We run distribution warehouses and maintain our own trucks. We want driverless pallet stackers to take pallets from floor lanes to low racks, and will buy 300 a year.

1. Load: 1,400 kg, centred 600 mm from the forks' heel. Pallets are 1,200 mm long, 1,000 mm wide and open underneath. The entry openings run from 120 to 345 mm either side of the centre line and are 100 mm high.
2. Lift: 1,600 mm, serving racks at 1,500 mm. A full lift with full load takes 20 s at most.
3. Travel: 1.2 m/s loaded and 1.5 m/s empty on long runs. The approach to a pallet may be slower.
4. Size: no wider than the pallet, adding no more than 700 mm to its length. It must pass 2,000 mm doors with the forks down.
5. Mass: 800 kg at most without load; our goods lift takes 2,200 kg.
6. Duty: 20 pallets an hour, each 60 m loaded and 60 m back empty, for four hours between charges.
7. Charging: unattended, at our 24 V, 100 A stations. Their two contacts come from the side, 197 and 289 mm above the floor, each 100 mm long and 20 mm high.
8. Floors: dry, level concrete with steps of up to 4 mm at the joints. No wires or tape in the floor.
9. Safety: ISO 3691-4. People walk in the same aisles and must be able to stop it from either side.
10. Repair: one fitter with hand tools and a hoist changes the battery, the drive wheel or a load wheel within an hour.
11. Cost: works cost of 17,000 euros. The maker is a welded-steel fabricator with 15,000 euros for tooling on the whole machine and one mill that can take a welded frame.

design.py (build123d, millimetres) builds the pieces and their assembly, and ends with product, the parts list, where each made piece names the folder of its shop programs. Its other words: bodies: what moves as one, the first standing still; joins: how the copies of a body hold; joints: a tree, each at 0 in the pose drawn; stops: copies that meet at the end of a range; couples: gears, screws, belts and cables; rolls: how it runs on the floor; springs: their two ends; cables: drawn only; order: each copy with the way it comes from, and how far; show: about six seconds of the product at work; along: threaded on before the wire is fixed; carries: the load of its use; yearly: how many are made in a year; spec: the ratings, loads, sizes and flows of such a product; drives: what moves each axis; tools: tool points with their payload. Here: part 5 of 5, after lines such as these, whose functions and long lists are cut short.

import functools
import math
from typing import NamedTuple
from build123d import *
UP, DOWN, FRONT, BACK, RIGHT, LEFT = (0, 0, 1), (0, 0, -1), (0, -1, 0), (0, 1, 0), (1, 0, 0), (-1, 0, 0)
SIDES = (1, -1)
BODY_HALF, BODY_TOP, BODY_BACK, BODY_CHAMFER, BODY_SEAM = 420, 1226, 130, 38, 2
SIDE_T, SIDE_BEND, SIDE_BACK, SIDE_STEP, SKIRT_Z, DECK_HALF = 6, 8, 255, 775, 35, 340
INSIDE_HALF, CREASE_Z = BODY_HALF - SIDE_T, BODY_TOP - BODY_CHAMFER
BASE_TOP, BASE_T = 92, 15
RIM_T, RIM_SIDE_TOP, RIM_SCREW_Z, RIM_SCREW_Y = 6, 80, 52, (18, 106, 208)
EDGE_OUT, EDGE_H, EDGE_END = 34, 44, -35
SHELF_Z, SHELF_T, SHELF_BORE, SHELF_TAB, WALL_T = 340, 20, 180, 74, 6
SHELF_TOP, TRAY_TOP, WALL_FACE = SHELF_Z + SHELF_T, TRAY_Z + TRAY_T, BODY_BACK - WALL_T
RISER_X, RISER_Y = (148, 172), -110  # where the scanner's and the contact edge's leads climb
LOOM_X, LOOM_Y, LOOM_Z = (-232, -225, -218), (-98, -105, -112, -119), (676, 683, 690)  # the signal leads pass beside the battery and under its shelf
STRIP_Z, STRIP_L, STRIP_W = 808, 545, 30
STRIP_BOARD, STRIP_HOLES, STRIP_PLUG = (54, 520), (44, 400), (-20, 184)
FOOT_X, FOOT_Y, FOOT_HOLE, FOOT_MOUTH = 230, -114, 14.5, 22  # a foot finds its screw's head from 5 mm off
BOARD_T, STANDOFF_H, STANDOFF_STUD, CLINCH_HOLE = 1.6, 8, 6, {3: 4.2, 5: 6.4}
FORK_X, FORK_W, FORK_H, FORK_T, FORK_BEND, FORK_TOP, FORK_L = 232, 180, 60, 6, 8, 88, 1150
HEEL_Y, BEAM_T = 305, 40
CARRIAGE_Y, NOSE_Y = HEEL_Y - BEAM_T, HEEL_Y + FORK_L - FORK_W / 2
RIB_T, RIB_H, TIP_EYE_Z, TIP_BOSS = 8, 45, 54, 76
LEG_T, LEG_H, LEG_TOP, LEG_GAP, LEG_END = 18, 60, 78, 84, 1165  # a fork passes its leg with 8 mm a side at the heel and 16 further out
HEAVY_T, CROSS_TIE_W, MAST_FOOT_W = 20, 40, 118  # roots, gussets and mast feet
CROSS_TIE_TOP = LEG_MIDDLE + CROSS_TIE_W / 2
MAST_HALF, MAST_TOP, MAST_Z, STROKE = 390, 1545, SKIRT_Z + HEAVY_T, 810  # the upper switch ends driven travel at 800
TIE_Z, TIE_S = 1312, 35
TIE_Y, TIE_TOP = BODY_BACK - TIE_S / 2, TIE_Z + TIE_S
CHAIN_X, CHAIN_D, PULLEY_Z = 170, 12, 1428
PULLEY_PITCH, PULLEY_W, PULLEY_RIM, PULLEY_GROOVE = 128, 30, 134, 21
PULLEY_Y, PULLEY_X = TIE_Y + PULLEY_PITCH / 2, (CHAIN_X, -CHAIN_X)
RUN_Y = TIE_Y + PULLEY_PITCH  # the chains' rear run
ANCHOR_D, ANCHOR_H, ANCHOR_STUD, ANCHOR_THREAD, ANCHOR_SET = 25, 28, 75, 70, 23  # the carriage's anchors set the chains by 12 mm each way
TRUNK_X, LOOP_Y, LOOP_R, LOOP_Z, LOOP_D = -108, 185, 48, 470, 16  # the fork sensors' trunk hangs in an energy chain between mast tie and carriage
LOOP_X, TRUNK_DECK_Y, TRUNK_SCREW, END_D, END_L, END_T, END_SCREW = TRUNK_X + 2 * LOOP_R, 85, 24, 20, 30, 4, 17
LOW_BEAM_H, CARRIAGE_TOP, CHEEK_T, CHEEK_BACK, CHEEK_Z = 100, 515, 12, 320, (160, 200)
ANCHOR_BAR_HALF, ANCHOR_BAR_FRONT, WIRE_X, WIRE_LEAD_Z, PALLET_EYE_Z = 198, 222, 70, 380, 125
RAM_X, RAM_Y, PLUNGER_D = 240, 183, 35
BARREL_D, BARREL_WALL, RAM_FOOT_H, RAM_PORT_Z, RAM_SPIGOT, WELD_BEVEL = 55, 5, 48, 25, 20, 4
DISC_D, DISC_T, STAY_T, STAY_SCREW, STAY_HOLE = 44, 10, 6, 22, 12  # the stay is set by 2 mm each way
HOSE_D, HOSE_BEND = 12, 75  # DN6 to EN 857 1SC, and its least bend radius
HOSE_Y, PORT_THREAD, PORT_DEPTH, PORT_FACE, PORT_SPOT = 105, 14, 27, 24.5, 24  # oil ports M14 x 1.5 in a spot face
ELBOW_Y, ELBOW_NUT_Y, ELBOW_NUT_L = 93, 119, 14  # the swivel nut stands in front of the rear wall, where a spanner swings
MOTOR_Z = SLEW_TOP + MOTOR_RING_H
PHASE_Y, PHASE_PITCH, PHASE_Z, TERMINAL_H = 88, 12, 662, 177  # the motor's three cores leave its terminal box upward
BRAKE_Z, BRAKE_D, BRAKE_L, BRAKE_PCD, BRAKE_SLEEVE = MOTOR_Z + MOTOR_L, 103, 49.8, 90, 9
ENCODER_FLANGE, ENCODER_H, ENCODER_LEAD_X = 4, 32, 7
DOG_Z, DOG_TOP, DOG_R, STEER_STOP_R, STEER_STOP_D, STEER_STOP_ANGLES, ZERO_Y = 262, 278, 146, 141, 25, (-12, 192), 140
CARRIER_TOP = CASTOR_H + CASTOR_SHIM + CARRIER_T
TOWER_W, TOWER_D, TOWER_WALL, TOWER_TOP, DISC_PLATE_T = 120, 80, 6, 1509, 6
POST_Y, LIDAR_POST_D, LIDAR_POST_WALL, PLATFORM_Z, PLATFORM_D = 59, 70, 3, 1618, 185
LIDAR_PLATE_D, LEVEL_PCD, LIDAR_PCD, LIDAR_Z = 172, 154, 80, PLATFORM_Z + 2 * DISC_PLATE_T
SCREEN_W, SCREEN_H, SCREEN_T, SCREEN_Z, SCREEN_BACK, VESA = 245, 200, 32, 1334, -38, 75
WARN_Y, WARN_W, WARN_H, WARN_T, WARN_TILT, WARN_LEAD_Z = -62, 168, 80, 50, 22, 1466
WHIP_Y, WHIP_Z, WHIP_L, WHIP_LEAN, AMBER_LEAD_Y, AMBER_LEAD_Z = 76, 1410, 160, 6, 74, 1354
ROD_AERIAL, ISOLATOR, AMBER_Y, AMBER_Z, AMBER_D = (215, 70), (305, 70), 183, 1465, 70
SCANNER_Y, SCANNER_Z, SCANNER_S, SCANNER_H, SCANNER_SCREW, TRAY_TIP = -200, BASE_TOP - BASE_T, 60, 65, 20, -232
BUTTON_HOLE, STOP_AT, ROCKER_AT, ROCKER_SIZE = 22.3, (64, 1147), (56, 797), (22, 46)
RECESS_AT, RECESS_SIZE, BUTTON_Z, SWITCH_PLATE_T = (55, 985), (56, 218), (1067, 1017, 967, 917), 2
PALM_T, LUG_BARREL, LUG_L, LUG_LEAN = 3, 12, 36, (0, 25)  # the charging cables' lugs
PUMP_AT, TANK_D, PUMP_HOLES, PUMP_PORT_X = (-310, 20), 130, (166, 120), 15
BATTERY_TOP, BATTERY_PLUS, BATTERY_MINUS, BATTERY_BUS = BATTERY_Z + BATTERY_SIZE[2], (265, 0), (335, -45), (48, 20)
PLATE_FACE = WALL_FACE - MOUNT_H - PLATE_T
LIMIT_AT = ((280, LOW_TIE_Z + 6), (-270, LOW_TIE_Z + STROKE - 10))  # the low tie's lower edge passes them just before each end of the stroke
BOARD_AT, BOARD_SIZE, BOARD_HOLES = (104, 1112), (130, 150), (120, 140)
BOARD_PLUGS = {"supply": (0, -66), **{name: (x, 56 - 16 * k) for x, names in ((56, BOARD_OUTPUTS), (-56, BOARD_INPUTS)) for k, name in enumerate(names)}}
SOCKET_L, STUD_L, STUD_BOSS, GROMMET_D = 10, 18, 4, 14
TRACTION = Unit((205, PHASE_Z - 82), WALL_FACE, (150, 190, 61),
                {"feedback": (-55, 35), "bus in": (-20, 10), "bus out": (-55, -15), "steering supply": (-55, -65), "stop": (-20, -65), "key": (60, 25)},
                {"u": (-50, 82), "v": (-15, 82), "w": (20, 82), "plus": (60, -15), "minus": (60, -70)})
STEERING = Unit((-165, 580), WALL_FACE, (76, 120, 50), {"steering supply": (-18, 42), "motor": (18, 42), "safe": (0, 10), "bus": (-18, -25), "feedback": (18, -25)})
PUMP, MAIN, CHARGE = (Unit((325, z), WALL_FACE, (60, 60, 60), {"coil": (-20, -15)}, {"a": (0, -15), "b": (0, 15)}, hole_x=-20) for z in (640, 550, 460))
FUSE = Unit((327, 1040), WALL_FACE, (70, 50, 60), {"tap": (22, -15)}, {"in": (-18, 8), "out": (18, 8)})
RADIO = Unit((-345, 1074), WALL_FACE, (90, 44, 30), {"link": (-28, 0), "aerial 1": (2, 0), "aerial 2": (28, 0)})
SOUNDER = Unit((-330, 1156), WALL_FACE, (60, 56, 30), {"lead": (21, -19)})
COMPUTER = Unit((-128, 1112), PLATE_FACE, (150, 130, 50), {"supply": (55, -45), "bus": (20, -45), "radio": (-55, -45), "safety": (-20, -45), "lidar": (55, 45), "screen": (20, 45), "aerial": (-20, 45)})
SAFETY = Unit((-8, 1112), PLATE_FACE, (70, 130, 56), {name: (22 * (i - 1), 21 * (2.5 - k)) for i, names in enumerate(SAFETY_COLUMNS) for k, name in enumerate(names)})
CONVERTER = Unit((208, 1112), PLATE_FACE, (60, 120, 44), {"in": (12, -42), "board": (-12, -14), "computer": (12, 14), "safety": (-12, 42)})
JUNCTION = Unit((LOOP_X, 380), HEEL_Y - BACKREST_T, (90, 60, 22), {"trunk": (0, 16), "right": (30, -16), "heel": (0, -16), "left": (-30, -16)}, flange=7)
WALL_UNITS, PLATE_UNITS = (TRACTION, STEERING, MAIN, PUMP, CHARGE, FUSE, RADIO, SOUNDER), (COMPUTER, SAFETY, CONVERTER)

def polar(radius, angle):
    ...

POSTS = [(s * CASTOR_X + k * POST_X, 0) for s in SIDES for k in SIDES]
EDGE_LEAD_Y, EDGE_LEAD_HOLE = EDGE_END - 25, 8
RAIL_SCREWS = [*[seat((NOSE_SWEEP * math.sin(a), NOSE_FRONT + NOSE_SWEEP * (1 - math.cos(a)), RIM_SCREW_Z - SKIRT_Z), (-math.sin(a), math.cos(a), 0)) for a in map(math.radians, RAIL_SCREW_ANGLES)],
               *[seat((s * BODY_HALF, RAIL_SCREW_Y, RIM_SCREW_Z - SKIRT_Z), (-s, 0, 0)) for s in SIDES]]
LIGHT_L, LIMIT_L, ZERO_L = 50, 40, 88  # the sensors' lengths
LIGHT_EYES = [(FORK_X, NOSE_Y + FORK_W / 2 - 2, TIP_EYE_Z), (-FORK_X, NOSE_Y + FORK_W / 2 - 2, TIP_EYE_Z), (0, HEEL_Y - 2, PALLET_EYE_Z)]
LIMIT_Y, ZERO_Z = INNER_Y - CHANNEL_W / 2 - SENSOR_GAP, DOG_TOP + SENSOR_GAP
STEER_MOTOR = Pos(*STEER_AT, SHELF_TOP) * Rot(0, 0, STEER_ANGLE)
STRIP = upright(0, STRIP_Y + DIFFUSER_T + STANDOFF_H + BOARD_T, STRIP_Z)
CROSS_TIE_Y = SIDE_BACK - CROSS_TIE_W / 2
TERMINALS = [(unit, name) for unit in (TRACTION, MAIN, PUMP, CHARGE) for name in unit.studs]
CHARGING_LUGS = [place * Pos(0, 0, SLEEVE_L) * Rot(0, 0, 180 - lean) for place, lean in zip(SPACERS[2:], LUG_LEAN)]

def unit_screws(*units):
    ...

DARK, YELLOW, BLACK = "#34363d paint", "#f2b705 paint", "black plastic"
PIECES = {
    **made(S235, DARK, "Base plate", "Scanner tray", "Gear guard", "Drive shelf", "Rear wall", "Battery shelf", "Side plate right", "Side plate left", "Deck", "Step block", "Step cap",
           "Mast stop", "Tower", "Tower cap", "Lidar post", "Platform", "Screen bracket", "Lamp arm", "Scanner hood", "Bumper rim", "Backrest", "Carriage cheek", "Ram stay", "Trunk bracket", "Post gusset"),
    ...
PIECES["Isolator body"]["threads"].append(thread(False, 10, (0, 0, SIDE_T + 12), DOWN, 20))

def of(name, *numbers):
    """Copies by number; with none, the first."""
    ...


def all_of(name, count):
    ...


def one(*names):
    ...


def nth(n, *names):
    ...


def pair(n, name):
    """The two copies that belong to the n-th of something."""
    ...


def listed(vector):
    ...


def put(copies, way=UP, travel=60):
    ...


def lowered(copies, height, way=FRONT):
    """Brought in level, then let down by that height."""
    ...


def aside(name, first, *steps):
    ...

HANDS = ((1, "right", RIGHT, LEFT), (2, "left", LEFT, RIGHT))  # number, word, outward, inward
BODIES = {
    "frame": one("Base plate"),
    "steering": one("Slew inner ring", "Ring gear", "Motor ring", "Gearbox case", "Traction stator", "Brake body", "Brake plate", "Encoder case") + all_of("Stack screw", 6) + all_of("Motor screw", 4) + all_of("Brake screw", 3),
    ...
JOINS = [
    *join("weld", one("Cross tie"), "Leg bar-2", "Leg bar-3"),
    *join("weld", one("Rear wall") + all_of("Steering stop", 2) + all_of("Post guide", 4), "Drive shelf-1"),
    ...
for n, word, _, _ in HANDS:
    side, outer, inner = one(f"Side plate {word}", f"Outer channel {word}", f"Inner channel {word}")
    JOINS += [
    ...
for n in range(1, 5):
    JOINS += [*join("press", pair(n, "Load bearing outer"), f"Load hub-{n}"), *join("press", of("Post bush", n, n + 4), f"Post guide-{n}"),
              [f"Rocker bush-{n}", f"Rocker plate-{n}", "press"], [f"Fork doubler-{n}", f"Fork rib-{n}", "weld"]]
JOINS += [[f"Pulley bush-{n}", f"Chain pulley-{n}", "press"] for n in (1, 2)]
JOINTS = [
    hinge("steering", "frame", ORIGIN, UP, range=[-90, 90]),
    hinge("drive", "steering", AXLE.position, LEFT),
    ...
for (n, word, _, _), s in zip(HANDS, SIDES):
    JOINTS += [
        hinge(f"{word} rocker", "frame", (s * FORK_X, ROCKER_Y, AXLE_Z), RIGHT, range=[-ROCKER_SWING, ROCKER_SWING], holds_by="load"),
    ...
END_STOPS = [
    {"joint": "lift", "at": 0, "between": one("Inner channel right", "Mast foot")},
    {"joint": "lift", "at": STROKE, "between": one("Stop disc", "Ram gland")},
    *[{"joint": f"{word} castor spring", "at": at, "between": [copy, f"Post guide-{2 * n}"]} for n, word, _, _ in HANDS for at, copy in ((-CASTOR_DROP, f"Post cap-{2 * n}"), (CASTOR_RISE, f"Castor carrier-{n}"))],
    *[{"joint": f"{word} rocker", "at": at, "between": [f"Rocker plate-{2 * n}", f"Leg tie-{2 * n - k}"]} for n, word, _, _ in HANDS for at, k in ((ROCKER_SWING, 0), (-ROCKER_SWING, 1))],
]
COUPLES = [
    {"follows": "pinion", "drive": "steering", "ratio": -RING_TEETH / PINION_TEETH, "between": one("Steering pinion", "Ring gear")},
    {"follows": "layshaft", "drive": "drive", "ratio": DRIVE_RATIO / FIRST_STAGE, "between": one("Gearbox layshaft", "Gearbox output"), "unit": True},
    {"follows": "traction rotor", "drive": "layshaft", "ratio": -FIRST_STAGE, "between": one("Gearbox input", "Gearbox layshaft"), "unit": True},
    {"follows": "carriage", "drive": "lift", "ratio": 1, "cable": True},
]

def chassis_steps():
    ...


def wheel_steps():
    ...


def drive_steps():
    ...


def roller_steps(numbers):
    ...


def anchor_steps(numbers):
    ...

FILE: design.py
def mast_steps():
    steps = [*anchor_steps((1, 2)), put(of("Trunk gland", 1))]
    for n, word, _, _ in HANDS:
        steps += [aside(f"{word} fork", of("Fork", n), put(pair(n, "Fork rib"), DOWN), put(pair(n, "Fork doubler"), DOWN), put(of("Fork nose", n), BACK)),
                  aside(f"{word} gland", of("Ram gland", n), put(of("Gland bush", n), DOWN), put(of("Rod seal", n)), put(of("Wiper", n)), put(of("Back-up ring", n), DOWN), put(of("Gland ring", n), DOWN)),
                  aside(f"{word} plunger", of("Plunger", n), put(of("Stop disc", n), DOWN), put(of("Disc screw", n), DOWN)),
                  aside(f"{word} cylinder", of("Ram barrel", n), put(of("Ram foot", n), DOWN), put(of("Ram head", n)), put([f"@{word} plunger"], UP, 900), put([f"@{word} gland"], UP, 240), put(of("Ram stay", n), UP, 240),
                        put(nth(n, "Bleed seal ring", "Bleed seal lip"), BACK), put(of("Bleed screw", n), BACK))]
    steps += [aside(f"pulley {n}", of("Chain pulley", n), put(of("Pulley bush", n), RIGHT)) for n in (1, 2)]
    steps.append(aside("carriage", one("Low beam"), put(["@right fork"], DOWN), put(["@left fork"], DOWN), put(all_of("Roller plate", 2), FRONT), put(one("Top beam")), put(one("Backrest"), BACK),
                       put(of("Carriage cheek", 1), RIGHT), put(of("Carriage cheek", 2), LEFT), put(one("Anchor bar"), FRONT), put(of("Roller stub", 5, 6), RIGHT), put(of("Roller stub", 7, 8), LEFT),
                       *roller_steps((5, 6, 7, 8)), *anchor_steps((3, 4)), put(all_of("Light sensor", 3), FRONT, 45), put(all_of("Sensor nut", 3), FRONT, 45),
                       put(nth(2, "Trunk gland", "Chain end")), put(pair(2, "Chain end screw") + all_of("Cheek screw", 2)), put(one("Wire end"), DOWN), put(one("Junction box"), FRONT), put(all_of("Junction screw", 2), FRONT)))
    steps.append(aside("lift", one("Top tie"), put(all_of("Pulley hanger", 4), DOWN), put(one("Inner channel right"), RIGHT), put(one("Inner channel left"), LEFT), put(one("Low tie"), FRONT),
                       put(of("Roller stub", 1, 2), RIGHT), put(of("Roller stub", 3, 4), LEFT), *roller_steps((1, 2, 3, 4)), *[put([f"@pulley {n}"], DOWN, 120) for n in (1, 2)],
                       put(all_of("Pulley pin", 2), LEFT, 70), put(of("Circlip", 1, 3), RIGHT, 6), put(of("Circlip", 2, 4), LEFT, 6),
                       put(all_of("Pin set screw", 4), BACK), lowered(["@right cylinder"], -40, BACK), lowered(["@left cylinder"], -40, BACK), put(all_of("Plunger screw", 2)), put(["@carriage"], DOWN, 700)))
    return [put(one("Height encoder")), put(all_of("Encoder screw", 2)), *steps, put(["@lift"], UP, 1750), put(all_of("Stay washer", 4), UP, 30), put(all_of("Stay screw", 4), UP, 30),
            aside("trunk bracket", one("Trunk bracket"), put(one("Chain end")), put(pair(1, "Chain end screw"))), put(["@trunk bracket"], BACK, 200), put(all_of("Trunk screw", 2), UP, 30),
            put(of("Mast screw", 1), RIGHT), put(of("Mast screw", 2), LEFT), put(all_of("Mast stop", 2), UP, 120), put(all_of("Mast stop screw", 4), FRONT), put(all_of("Step cap", 2)), put(all_of("Step screw", 4), UP, 30),
            *[{"put": copies, "path": [[0, -70, 0], [0, 0, 35], [0, -250, 0]]} for copies in (nth(1, "Port seal ring", "Port seal lip"), nth(2, "Port seal ring", "Port seal lip"), all_of("Oil elbow", 2))]]


def wall_steps():
    return [put(all_of("Limit switch", 2) + all_of("Rubber mount", 4) + of("Grommet", 1, 2), FRONT, 380), put(of("Switch nut", 2, 3), FRONT, 380),
            put(one("Traction drive", "Steering drive", "Main fuse", "Radio", "Sounder") + all_of("Contactor", 3), FRONT, 380), put(all_of("Wall screw", len(unit_screws(*WALL_UNITS))), FRONT, 380),
            put(one("Branch fuse", "Charge fuse"), FRONT, 300), put(of("Branch fuse", 2), FRONT, 300), put(all_of("Terminal nut", len(TERMINALS)), FRONT, 300),
            lowered(of("Grommet", 3), 12), put(of("Grommet", 4), RIGHT), put(of("Grommet", 5), LEFT), lowered(all_of("Riser gland", 2), 20)]


def electric_steps():
    plate_screws = len(unit_screws(*PLATE_UNITS))
    return [aside("electrical plate", one("Electrical plate"), put(all_of("Unit nut", plate_screws) + all_of("Board nut", 4), BACK), put(one("Computer", "Safety controller", "Converter"), FRONT), put(all_of("Plate screw", plate_screws), FRONT),
                  put(all_of("Standoff", 4), FRONT), put(one("Vehicle board"), FRONT), put(all_of("Board screw", 4), FRONT)),
            put(["@electrical plate"], FRONT, 300), put(all_of("Mount screw", 4), FRONT),
            put(one("Start button", "Mode selector", "Key switch", "Reset button", "Rocker switch"), RIGHT), {"put": all_of("Panel nut", 4), "path": [[-44, 0, 0], [0, -250, 0]]},
            *[step for n, _, outward, inward in HANDS for step in (put(nth(n, "Stop button body", "Stop button head"), outward), put(of("Panel nut", n + 4), inward, 45))],
            put(one("Isolator body"), DOWN), put(of("Panel nut", 7)), lowered(one("Isolator knob"), 20),
            aside("charging block", one("Charging block"), put(all_of("Charging contact", 2), RIGHT), put(all_of("Contact screw", 2), RIGHT),
                  *[put(pair(1, name), LEFT) for name in ("Contact sleeve", "Contact washer", "Contact nut")]),
            put(["@charging block"], RIGHT), put(all_of("Block washer", 3), RIGHT), put(all_of("Block screw", 3), RIGHT),
            put(all_of("Contact stud", 2), RIGHT), *[put(pair(n, f"Contact {name}"), LEFT, 50) for n, name in ((2, "sleeve"), (2, "washer"), (3, "sleeve"), (4, "sleeve"))],
            {"put": all_of("Charging lug", 2), "path": [[-14, 0, 0], [0, 0, -320]]}, put(pair(2, "Contact nut"), LEFT, 30),
            put(one("Power unit"), FRONT, 300), put(all_of("Pump screw", 4), UP, 30), put(all_of("Battery runner", 2), FRONT, 300), put(all_of("Runner screw", 4), UP, 30),
            put(one("Battery"), FRONT, 300), put(all_of("Battery foot screw", 2) + all_of("Battery stop", 2), UP, 30), put(all_of("Battery screw", 2), FRONT, 30),
            aside("lidar", one("Lidar body", "Lidar window", "Lidar cap"), put(one("Lidar plate"), DOWN), put(all_of("Lidar screw", 3), DOWN)), put(["@lidar"]), put(all_of("Platform screw", 4)), put(all_of("Level screw", 4), DOWN, 30),
            aside("warning lamp", one("Warning lamp", "Warning lens"), put(one("Lamp arm"), DOWN), put(all_of("Lamp screw", 2), DOWN)), put(["@warning lamp"], FRONT, 120), put(all_of("Arm bolt", 2), FRONT, 14),
            {"put": of("Grommet", 6), "path": [[0, -12, 0], [150, 0, 0]]},
            aside("screen", one("Screen case", "Screen glass", "Screen button"), put(one("Screen bracket"), BACK), put(all_of("Screen screw", 4), BACK)), put(["@screen"], FRONT, 200),
            *[step for n, _, outward, _ in HANDS for step in (put(pair(n, "Bracket screw"), outward, 30), put(of("Whip aerial", n), outward, 30), put(nth(n, "Amber base", "Amber lens"), outward))],
            put(one("Rod aerial"))]


def cover_steps():
    """With its two side screws out, the cover tips forward and lifts off over the scanner."""
    return [aside("scanner", one("Scanner body", "Scanner window"), put(one("Scanner tray"), DOWN), put(all_of("Scanner screw", 2), DOWN)), put(["@scanner"]), put(one("Scanner hood"), UP, 80), put(all_of("Hood screw", 2)),
            aside("bumper", one("Bumper rim"), put(one("Contact edge", "Edge rail"), FRONT, 300), *[put(of("Rail screw", n), listed(Plane(place).z_dir), 30) for n, place in enumerate(RAIL_SCREWS, 1)]),
            put(["@bumper"], FRONT, 550), put(of("Rim screw", 1, 2, 3), RIGHT), put(of("Rim screw", 4, 5, 6), LEFT), lowered(all_of("Foot screw", 2), 20),
            *[aside(f"{word} lug", of("Cover lug", n), put(of("Insert", n), outward)) for n, word, outward, _ in HANDS],
            aside("cover", one("Cover"), put(["@right lug"], LEFT), put(["@left lug"], RIGHT), put(all_of("Cover foot", 2), BACK, 160), put(one("Diffuser"), BACK),
                  put(of("Standoff", 5, 6, 7, 8), BACK), put(one("Strip board"), BACK), put(of("Board screw", 5, 6, 7, 8), BACK)),
            {**lowered(["@cover"], 62), "turn": {"at": [0, FOOT_Y - 16, BASE_TOP], "axis": list(RIGHT), "angle": 6}}, put(of("Lug screw", 1), RIGHT), put(of("Lug screw", 2), LEFT)]


def lead(d, *corners, finish="black rubber", body="frame", bend=None):
    """A cable through its corners, each rounded to the radius bend, or else to 3.3 diameters; a corner may name its body first."""
    bodies = [c[0] if isinstance(c[0], str) else body for c in corners]
    points = [Vector(*c[-3:]) for c in corners]
    ways = [(b - a).normalized() for a, b in zip(points, points[1:])]
    through = [(bodies[0], points[0], ways[0])]
    for on, point, before, after in zip(bodies[1:], points[1:], ways, ways[1:]):
        reach = (bend or 3.3 * d) * math.tan(math.radians(before.get_angle(after)) / 2)
        through += [(on, point - before * reach, before), (on, point + after * reach, after)] if reach > 0.5 else [(on, point, after)]
    through.append((bodies[-1], points[-1], ways[-1]))
    return {"d": d, "finish": finish, "through": [[on, [round(v, 1) for v in point], [round(v, 3) for v in way]] for on, point, way in through]}


def at_y(point, y):
    return point[0], y, point[2]


def patch(d, start, end, y, *between, **more):
    """A lead that leaves one socket toward the front, runs in the plane y by way of the given (x, z), and goes back into the other."""
    return lead(d, start, at_y(start, y), *[(x, y, z) for x, z in between], at_y(end, y), end, **more)


def from_socket(d, start, y, *corners, **more):
    return lead(d, start, at_y(start, y), *corners, **more)


def loomed(lane, level, d, start, x, *corners, **more):
    """A lead of the loom: down beside the battery, so that this slides out freely, and under its shelf to x. A corner without y stays in the lane."""
    column, y, z = LOOM_X[level], LOOM_Y[lane], LOOM_Z[level]
    return from_socket(d, start, y, (column, y, BATTERY_TOP + 66 - 7 * level), (column, y, z), (x, y, z), *[(c[0], y if c[1] is None else c[1], c[2]) for c in corners], **more)


def dropped(lane, level, d, start, end, **more):
    """A lead of the loom that drops to its socket's height and runs straight back into it."""
    return loomed(lane, level, d, start, end[0], (end[0], None, end[2]), end, **more)


def plug(name):
    x, z = BOARD_PLUGS[name]
    return BOARD_AT[0] + x, PLATE_FACE - STANDOFF_H - BOARD_T, BOARD_AT[1] + z


def lug(unit, name, way):
    """Where a cable's lug leaves a stud sideways."""
    x, y, z = unit.port(name)
    return x + 4 * way[0], y + 7, z + 4 * way[2]


def from_charging_lug(k, *corners, **more):
    start, ahead = ((CHARGING_LUGS[k] * Pos(0, LUG_L + run, LUG_BARREL / 2)).position for run in (0, 38))
    return lead(10, tuple(start), tuple(ahead), *[(ahead.X if x is None else x, ahead.Y if y is None else y, z) for x, y, z in corners], **more)


def phase(k, name):
    """One core of the traction motor. It crosses over the steering axis, so that the steering only bends it."""
    x, y, end = PHASE_PITCH * (k - 1), PHASE_PITCH * (k - 7), TRACTION.port(name)
    return lead(10, ("steering", x, PHASE_Y, MOTOR_Z + TERMINAL_H), ("steering", x, PHASE_Y, PHASE_Z), (x, y, PHASE_Z), at_y(end, y), end, finish=ORANGE)


def hose(*corners):
    """A pressure hose, whose least bend radius holds at the inside of each bend."""
    return lead(HOSE_D, *corners, bend=HOSE_BEND + HOSE_D / 2)


def reeved(x):
    """A lift chain: up from the frame, over a pulley of the inner mast and down to the carriage."""
    r = PULLEY_PITCH / 2
    over = [["inner mast", [x, PULLEY_Y - u, PULLEY_Z + v], [0, v / r, u / r]] for u, v in (polar(r, a) for a in range(0, 181, 45))]
    return {"d": CHAIN_D, "finish": "blackened steel",
            "through": [["frame", [x, TIE_Y, TIE_TOP + ANCHOR_H], list(UP)], *over, ["carriage", [x, RUN_Y, CARRIAGE_TOP + ANCHOR_SET + ANCHOR_H], list(DOWN)]]}


# Supply rails and what they feed:
#   B+, 24 V, 230 A at rated load, 395 A for seconds, 70 mm2: battery, isolator on the deck, 250 A fuse, main contactor. Every rail lies behind the isolator: struck, it also shuts the lowering valve.
#   Drives, 95 A, 260 A for seconds: main contactor, 150 A fuse, traction drive; back in 35 mm2. Traction motor: three cores of 25 mm2; its encoder and the 1 A brake coil share the feedback lead.
#   Steering, 20 A, 60 A peak: the traction drive's 40 A fused tap, 2 x 6 mm2, steering drive; its motor by 3 x 4 mm2, its encoder by a lead of its own.
#   Pump, 135 A: main contactor, 150 A fuse, pump contactor, pump motor; 35 mm2 both ways.
#   Charging, 100 A, 25 mm2: upper side contact, charge contactor, 125 A fuse, the main contactor's live stud; the lower contact is B-. The contacts are dead until the vehicle board closes that contactor,
#   which it does while the battery's BMS, on CAN, allows it.
#   Control, 10 A: the fuse's tap, rocker breaker; then the traction drive's key input, which pre-charges both drives before the main contactor closes, and the isolated converter,
#   which feeds computer (lidar, screen, radio, hand-control aerial), safety controller and vehicle board.
#   Vehicle board: lowering valve and pump contactor (both through the safety controller), charge contactor, sounder, light strip, amber and warning lamps; reads limit and zero switches and start button;
#   CAN to computer, drives and battery: screened pairs on four-way plugs, each with a TVS array. Inputs have three-way plugs, outputs two-way.
# The safety controller reads both stop buttons, contact edge, scanner, fork sensors, mode selector, key and reset, the main and pump contactors' mirror contacts, the traction encoder's second output,
# the steering angle and the fork height, which it passes on to the computer:
#   It holds the truck to 0.3 m/s forks first (ISO 3691-4, travel without person detection), and with the forks over 300 mm; it switches the scanner's field with speed and steering angle.
#   Scanner, fork tip sensor or overspeed: the drive ramps down at 0.1 g under its watch, then it takes away torque and brake supply; the main contactor stays closed.
#   Stop button, edge, or a ramp that is missed: it does so at once, and drops the main contactor too. Every stop drops the pump contactor and shuts the lowering valve.
RED, ORANGE, GREY, SAFE = "red rubber", "orange rubber", "grey rubber", "yellow rubber"
D35, D70 = 12, 16  # single cores of 35 and 70 mm2
TERMINAL_Z, PUMP_STUD_Z, ISOLATOR_Z = BATTERY_TOP + 11, TRAY_TOP + 305, BODY_TOP - SIDE_T - 66
DECK_Z, INSIDE_X, UNDER_Z, ELBOW_Z, POWER_X, OVER_Z = 1204, INSIDE_HALF - 45, BASE_TOP - BASE_T - 18, SHELF_TOP + RAM_PORT_Z, 385, BATTERY_TOP + 40
ENCODER_TOP, TIP_LEAD_X, TIP_LEAD_Z = BRAKE_Z + BRAKE_L + ENCODER_H, FORK_X - 79, FORK_TOP - 11
STEER_PLUGS = [tuple((STEER_MOTOR * Pos(s * 13, 0, 225)).position) for s in SIDES]
# The chain's loop rises with the inner mast, and hangs free: neither stretch nor setting of the lift chains pulls on it.
LOOP = [["frame", [TRUNK_X, LOOP_Y, TIE_TOP + STAY_T - END_L], list(DOWN)], ["inner mast", [TRUNK_X, LOOP_Y, LOOP_Z], list(DOWN)], ["inner mast", [TRUNK_X + LOOP_R, LOOP_Y, LOOP_Z - LOOP_R], list(RIGHT)],
        ["inner mast", [LOOP_X, LOOP_Y, LOOP_Z], list(UP)], ["carriage", [LOOP_X, LOOP_Y, CARRIAGE_TOP - END_L], list(UP)]]
TRUNK = [from_socket(7, SAFETY.port("forks"), 10, (TRUNK_X, 10, 1188), (TRUNK_X, TRUNK_DECK_Y, 1188), (TRUNK_X, TRUNK_DECK_Y, BODY_TOP + 20), (TRUNK_X, TIE_Y, TIE_Z - 20),
                     (TRUNK_X, TIE_Y, TIE_TOP + 52), (TRUNK_X, LOOP_Y, TIE_TOP + 52), (TRUNK_X, LOOP_Y, TIE_TOP)),
         lead(7, (LOOP_X, LOOP_Y, CARRIAGE_TOP), (LOOP_X, LOOP_Y, CARRIAGE_TOP + 52), (LOOP_X, RUN_Y, CARRIAGE_TOP + 52), at_y(JUNCTION.port("trunk"), RUN_Y), JUNCTION.port("trunk"), body="carriage")]
LEADS = [
    # Power
    lead(D70, (*BATTERY_PLUS, BATTERY_TOP + STUD_L), (*BATTERY_PLUS, ISOLATOR_Z), (ISOLATOR[0] - 16, ISOLATOR[1] - 4, ISOLATOR_Z), finish=RED),
    patch(D70, (ISOLATOR[0] + 15, ISOLATOR[1] - 4, ISOLATOR_Z), FUSE.port("in"), -10, finish=RED),
    from_socket(D70, FUSE.port("out"), -12, (POWER_X, -16, 990), (POWER_X, -16, 690), at_y(MAIN.port("a"), -16), MAIN.port("a"), finish=RED),
    from_socket(D35, PUMP.port("b"), -72, (POWER_X, -72, 690), (POWER_X, -72, OVER_Z), (PUMP_AT[0] - 15, -72, OVER_Z), (PUMP_AT[0] - 15, PUMP_AT[1] - 4, PUMP_STUD_Z), finish=RED),
    lead(D35, (PUMP_AT[0] + 15, PUMP_AT[1] - 4, PUMP_STUD_Z), (PUMP_AT[0] + 15, BATTERY_MINUS[1], PUMP_STUD_Z), (-200, BATTERY_MINUS[1], TERMINAL_Z), (BATTERY_MINUS[0] - 4, BATTERY_MINUS[1], TERMINAL_Z)),
    lead(D35, (BATTERY_MINUS[0] + 4, BATTERY_MINUS[1], TERMINAL_Z), (POWER_X, BATTERY_MINUS[1], TERMINAL_Z), (POWER_X, BATTERY_MINUS[1], TRACTION.port("minus")[2]), at_y(TRACTION.port("minus"), BATTERY_MINUS[1]), TRACTION.port("minus")),
    from_charging_lug(0, (None, None, 375), (None, 53, CHARGE.port("a")[2]), lug(CHARGE, "a", RIGHT), finish=RED),

    from_charging_lug(1, (None, None, 395), (TRACTION.port("minus")[0], None, 395), lug(TRACTION, "minus", DOWN)),
    *[phase(k, name) for k, name in enumerate("wvu")],
    lead(5, ("steering", ENCODER_LEAD_X, 0, ENCODER_TOP), ("steering", ENCODER_LEAD_X, 0, 648), (80, -50, 648), at_y(TRACTION.port("feedback"), -10), TRACTION.port("feedback"), finish=GREY),
    lead(3, (0, BRAKE_D / 2, BRAKE_Z + 34), (0, 66, BRAKE_Z + 34), (0, 66, ENCODER_TOP - 12), (0, 28, ENCODER_TOP - 12), body="steering"),
    from_socket(11, TRACTION.port("steering supply"), -75, (60, -112, 645), at_y(STEERING.port("steering supply"), -112), STEERING.port("steering supply"), finish=RED),
    from_socket(5, TRACTION.port("bus out"), -60, (60, -96, 645), (-205, -96, 655), (-205, 20, 655), at_y(STEERING.port("bus"), 20), STEERING.port("bus"), finish=GREY),
    lead(11, STEER_PLUGS[0], (*STEER_PLUGS[0][:2], STEERING.port("motor")[2]), at_y(STEERING.port("motor"), 20), STEERING.port("motor"), finish=ORANGE),
    lead(5, STEER_PLUGS[1], (*STEER_PLUGS[1][:2], 612), (-130, -10, 600), at_y(STEERING.port("feedback"), 20), STEERING.port("feedback"), finish=GREY),
    # Control supply
    from_socket(5, FUSE.port("tap"), 25, (364, 25, 990), (364, 25, 860), (364, 56, 807), (BODY_HALF - 30, 56, 807), finish=RED),
    lead(5, (BODY_HALF - 30, 56, 790), (362, 56, 790), (362, 72, 830), (362, 72, 1000), (220, 72, 1000), (220, 30, 1040), (220, 30, 1070), CONVERTER.port("in"), finish=RED),
    lead(5, (BODY_HALF - 30, 56, 782), (368, 56, 782), (368, 15, 740), (368, 15, TRACTION.port("key")[2]), at_y(TRACTION.port("key"), 15), TRACTION.port("key"), finish=RED),
    lead(5, (BATTERY_MINUS[0], BATTERY_MINUS[1] + 4, TERMINAL_Z), (BATTERY_MINUS[0], -22, TERMINAL_Z), (220, -22, TERMINAL_Z), (220, 10, 1070), CONVERTER.port("in")),
    patch(5, CONVERTER.port("board"), plug("supply"), 30),
    patch(5, CONVERTER.port("computer"), COMPUTER.port("supply"), 14),
    patch(5, CONVERTER.port("safety"), SAFETY.port("supply"), 22),
    # Computer
    patch(4, COMPUTER.port("bus"), plug("computer"), 4, finish=GREY),
    patch(4, COMPUTER.port("safety"), SAFETY.port("link"), -4, finish=GREY),
    patch(5, COMPUTER.port("radio"), RADIO.port("link"), 24, finish=GREY),
    from_socket(6, COMPUTER.port("lidar"), -10, (-73, -10, DECK_Z), (-20, 45, DECK_Z), (-20, 45, 1400), (0, POST_Y, 1490), (0, POST_Y, LIDAR_Z), finish=GREY),
    from_socket(6, COMPUTER.port("screen"), -20, (-108, -20, DECK_Z - 7), (0, 40, DECK_Z - 7), (0, 40, SCREEN_Z), (0, SCREEN_BACK, SCREEN_Z), finish=GREY),
    from_socket(3, COMPUTER.port("aerial"), -30, (-148, -30, 1196), (ROD_AERIAL[0], -30, 1196), (*ROD_AERIAL, 1196), (*ROD_AERIAL, BODY_TOP - 12)),
    *[from_socket(3, RADIO.port(f"aerial {n}"), y, (-345, y, 1190), (-245, y, 1190), (-225, y, 1212), (s * 35, y, 1212), (s * 35, WHIP_Y, 1212), (s * 35, WHIP_Y, WHIP_Z), (s * (TOWER_W / 2 - 6), WHIP_Y, WHIP_Z)) for n, s, y in ((1, 1, 10), (2, -1, 18))],
    # Vehicle board
    from_socket(4, plug("warn"), 34, (160, 34, DECK_Z), (14, 40, DECK_Z), (14, 40, 1400), (0, 40, WARN_LEAD_Z), (0, WARN_Y + 26, WARN_LEAD_Z)),
    *[from_socket(4, plug(f"amber {word}"), y, (130, y, 1211), (s * 26, y, 1211), (s * 26, 70, 1211), (s * 26, AMBER_LEAD_Y, AMBER_LEAD_Z), (s * 150, AMBER_LEAD_Y, AMBER_LEAD_Z), (s * 200, 88, AMBER_LEAD_Z),
                  (s * 290, 88, AMBER_LEAD_Z), (s * 330, 110, AMBER_LEAD_Z - 4), (s * 400, 118, AMBER_LEAD_Z), (s * 402, 170, 1385), (s * 402, AMBER_Y, AMBER_Z - AMBER_D / 2 - 1)) for word, s, y in (("right", 1, -2), ("left", -1, -12))],
    patch(4, plug("sounder"), SOUNDER.port("lead"), -36),
    from_socket(4, plug("strip"), -88, (STRIP_PLUG[0], -88, STRIP_Z + STRIP_PLUG[1]), (STRIP_PLUG[0], STRIP.position.Y, STRIP_Z + STRIP_PLUG[1])),
    from_socket(5, plug("battery"), BATTERY_BUS[1], (*BATTERY_BUS, BATTERY_TOP + SOCKET_L), finish=GREY),
    patch(4, plug("valve"), SAFETY.port("valve in"), -18),
    patch(4, plug("pump coil"), SAFETY.port("pump in"), -26),
    from_socket(4, plug("start"), -60, (345, -60, 1085), (345, 30, 1085), (INSIDE_X + 8, RECESS_AT[0] - 9, BUTTON_Z[0] + 3)),
    from_socket(4, plug("upper limit"), -68, (-215, -68, LIMIT_AT[1][1]), (-215, 60, LIMIT_AT[1][1]), (LIMIT_AT[1][0], 60, LIMIT_AT[1][1]), (LIMIT_AT[1][0], LIMIT_Y - LIMIT_L, LIMIT_AT[1][1])),
    dropped(2, 2, 4, plug("charge coil"), CHARGE.port("coil")),
    dropped(0, 1, 5, plug("drives"), TRACTION.port("bus in"), finish=GREY),
    dropped(3, 2, 4, plug("lower limit"), (LIMIT_AT[0][0], LIMIT_Y - LIMIT_L, LIMIT_AT[0][1])),
    loomed(2, 0, 4, plug("zero"), 120, (120, None, 378), (110, 40, 378), (50, 100, 378), (0, 104, 386), (0, ZERO_Y, 386), (0, ZERO_Y, ZERO_Z + ZERO_L)),
    # Safety controller
    *[from_socket(4, SAFETY.port(f"stop {word}"), -52, (s * 352, -52, 1120), (s * 352, STOP_AT[0] - 40, STOP_AT[1]), (s * 352, *STOP_AT), (s * (BODY_HALF - 45), *STOP_AT), finish=SAFE) for word, s in (("right", 1), ("left", -1))],
    from_socket(5, SAFETY.port("panel"), -44, (398, -44, 1095), (398, 15, 1060), (INSIDE_X + 8, 20, BUTTON_Z[1]), (INSIDE_X + 8, RECESS_AT[0] - 9.5, BUTTON_Z[1]), finish=SAFE),
    *[lead(4, (INSIDE_X + 8, RECESS_AT[0], a - 9.5), (INSIDE_X + 8, RECESS_AT[0], b + 9.5), finish=SAFE) for a, b in zip(BUTTON_Z[1:], BUTTON_Z[2:])],
    from_socket(4, SAFETY.port("valve"), -90, (-245, -90, 1075), (PUMP_AT[0] + 25, -112, 900), (PUMP_AT[0] + 25, -112, TRAY_TOP + 42), (PUMP_AT[0] + 25, PUMP_AT[1] - 108, TRAY_TOP + 42)),
    dropped(0, 2, 5, SAFETY.port("pump coil"), PUMP.port("coil"), finish=SAFE),
    dropped(1, 2, 5, SAFETY.port("main coil"), MAIN.port("coil"), finish=SAFE),
    dropped(1, 1, 5, SAFETY.port("drives"), TRACTION.port("stop"), finish=SAFE),
    loomed(0, 0, 5, SAFETY.port("steering"), STEERING.at[0], (STEERING.at[0], 20, LOOM_Z[0]), at_y(STEERING.port("safe"), 20), STEERING.port("safe"), finish=SAFE),
    lead(5, ("steering", -ENCODER_LEAD_X, 0, ENCODER_TOP), ("steering", -ENCODER_LEAD_X, 0, 648), (-50, -30, 648), (-60, LOOM_Y[1], LOOM_Z[0]), (LOOM_X[0], LOOM_Y[1], LOOM_Z[0]),
         (LOOM_X[0], LOOM_Y[1], BATTERY_TOP + 66), at_y(SAFETY.port("speed"), LOOM_Y[1]), SAFETY.port("speed"), finish=SAFE),
    loomed(3, 0, 5, SAFETY.port("height"), 130, (130, None, 392), (130, 50, 392), (WIRE_X, 90, WIRE_LEAD_Z), (WIRE_X, 165, WIRE_LEAD_Z), (WIRE_X, 165, CROSS_TIE_TOP + 44), (WIRE_X, CROSS_TIE_Y - 44, CROSS_TIE_TOP + 44), finish=SAFE),
    loomed(3, 1, 5, SAFETY.port("scanner"), RISER_X[0], (RISER_X[0], RISER_Y, 600), (RISER_X[0], RISER_Y, UNDER_Z), (0, SCANNER_Y, UNDER_Z - 12), (0, SCANNER_Y, SCANNER_Z), finish=SAFE),
    loomed(2, 1, 4, SAFETY.port("edge"), RISER_X[1], (RISER_X[1], RISER_Y, 600), (RISER_X[1], RISER_Y, RIM_SCREW_Z), (330, -125, RIM_SCREW_Z), (385, EDGE_LEAD_Y, RIM_SCREW_Z),
           (BODY_HALF + RIM_T + EDGE_OUT - 6, EDGE_LEAD_Y, RIM_SCREW_Z), finish=SAFE),
    {**TRUNK[0], "through": [*TRUNK[0]["through"], *LOOP, *TRUNK[1]["through"]]},
    {"d": LOOP_D, "finish": BLACK, "through": LOOP},
    *[from_socket(4, JUNCTION.port(word), 248, (s * TIP_LEAD_X, 248, 200), (s * TIP_LEAD_X, 248, TIP_LEAD_Z), (s * TIP_LEAD_X, LEG_END + 30, TIP_LEAD_Z), (s * (FORK_X - 40), LEG_END + 120, 74),
                  (s * FORK_X, NOSE_Y - 20, TIP_EYE_Z), (s * FORK_X, LIGHT_EYES[0][1] - LIGHT_L, TIP_EYE_Z), body="carriage") for word, s in (("right", 1), ("left", -1))],
    patch(4, JUNCTION.port("heel"), (0, LIGHT_EYES[2][1] - LIGHT_L, PALLET_EYE_Z), 220, body="carriage"),
    # Leaf chains LH0844 break at 44.5 kN, six times their load; their links are left out, and they end at the anchors' tops
    *[reeved(x) for x in PULLEY_X],
    # The height encoder's draw wire
    lead(1, (WIRE_X, RUN_Y, CROSS_TIE_TOP + 92), ("carriage", WIRE_X, RUN_Y, CARRIAGE_TOP - HEAVY_T - 12), finish="stainless steel"),
    hose((PUMP_AT[0] - PUMP_PORT_X, HOSE_Y, TRAY_TOP - 25), (PUMP_AT[0] - PUMP_PORT_X, HOSE_Y, 590), (-RAM_X, ELBOW_Y, 470), (-RAM_X, ELBOW_Y, ELBOW_Z + 30)),
    hose((PUMP_AT[0] + PUMP_PORT_X, HOSE_Y, TRAY_TOP - 25), (PUMP_AT[0] + PUMP_PORT_X, HOSE_Y, 630), (-220, HOSE_Y, 540), (-220, HOSE_Y, 430), (-60, HOSE_Y, 410), (90, HOSE_Y, 410), (170, ELBOW_Y, ELBOW_Z), (RAM_X - 30, ELBOW_Y, ELBOW_Z)),
]

PAYLOAD_KG, LOAD_CENTRE = 1400, 600
product = {
    "name": "Slim driverless pallet stacker",
    "yearly": 300,
    "pieces": PIECES,
    "bodies": BODIES,
    "joins": JOINS,
    "joints": JOINTS,
    "stops": END_STOPS,
    "couples": COUPLES,
    "springs": [{"copy": f"Castor spring-{k}", "from": [f"{'right' if x > 0 else 'left'} castor carrier", [x, y, CARRIER_TOP]], "to": ["frame", [x, y, SHELF_Z]]} for k, (x, y) in enumerate(POSTS, 1)],
    "rolls": {"along": list(BACK), "driven_by": "drive",
              "wheels": [["drive", "Drive tyre-1"], *[[f"load wheel {n}", f"Load tyre-{n}"] for n in range(1, 5)], *[[f"{word} castor wheel", f"Castor wheel-{n}"] for n, word, _, _ in HANDS]]},
    "drives": [
        {"joint": "drive", "by": one("Traction stator", "Traction rotor"), "rated": 125, "peak": 300, "speed": 750, "brake": True},  # 5 N m x 28 x 0.9; 1.5 m/s empty, 1.2 loaded
        {"joint": "steering", "by": one("Steering motor", "Steering shaft"), "rated": 235, "peak": 470, "speed": 84, "brake": False},  # 1.27 N m x 35 x 6.15 x 0.86
        {"joint": "lift", "by": one("Ram barrel", "Plunger"), "rated": 36500, "peak": 40400, "speed": 58, "brake": True},  # both plungers at 190 and 210 bar; the brake is the closed valves
    ],
    "tools": [{"on": "Fork-1", "at": [0, HEEL_Y + LOAD_CENTRE, FORK_TOP], "payload_kg": PAYLOAD_KG}],  # the load lies on both forks
    "carries": [{"on": all_of("Fork", 2), "newtons": round(9.81 * PAYLOAD_KG)}],
    "cables": LEADS,
    # The weldments are painted before anything bought goes on; chains, hoses and leads are fitted before the cover. Neither has a step
    "order": [*chassis_steps(), *wheel_steps(), *wall_steps(), *drive_steps(), *mast_steps(), *electric_steps(), *cover_steps()],
    "show": [{"light": True, "seconds": 0.3}, {"move": {"drive": 400}, "seconds": 1.2}, {"move": {"lift": STROKE}, "seconds": 2}, {"move": {"lift": 80}, "seconds": 1.2}, {"move": {"drive": 0}, "seconds": 1},
             {"move": {"steering": 90}, "seconds": 0.8}, {"move": {"steering": 0, "lift": 0}, "seconds": 0.8}],
    "spec": {"size": [1750, 920, 1750], "grams": 720000, "volts": 24,
             "loads": [{"in": "Ram barrel-1", "bar": 210}]},
}
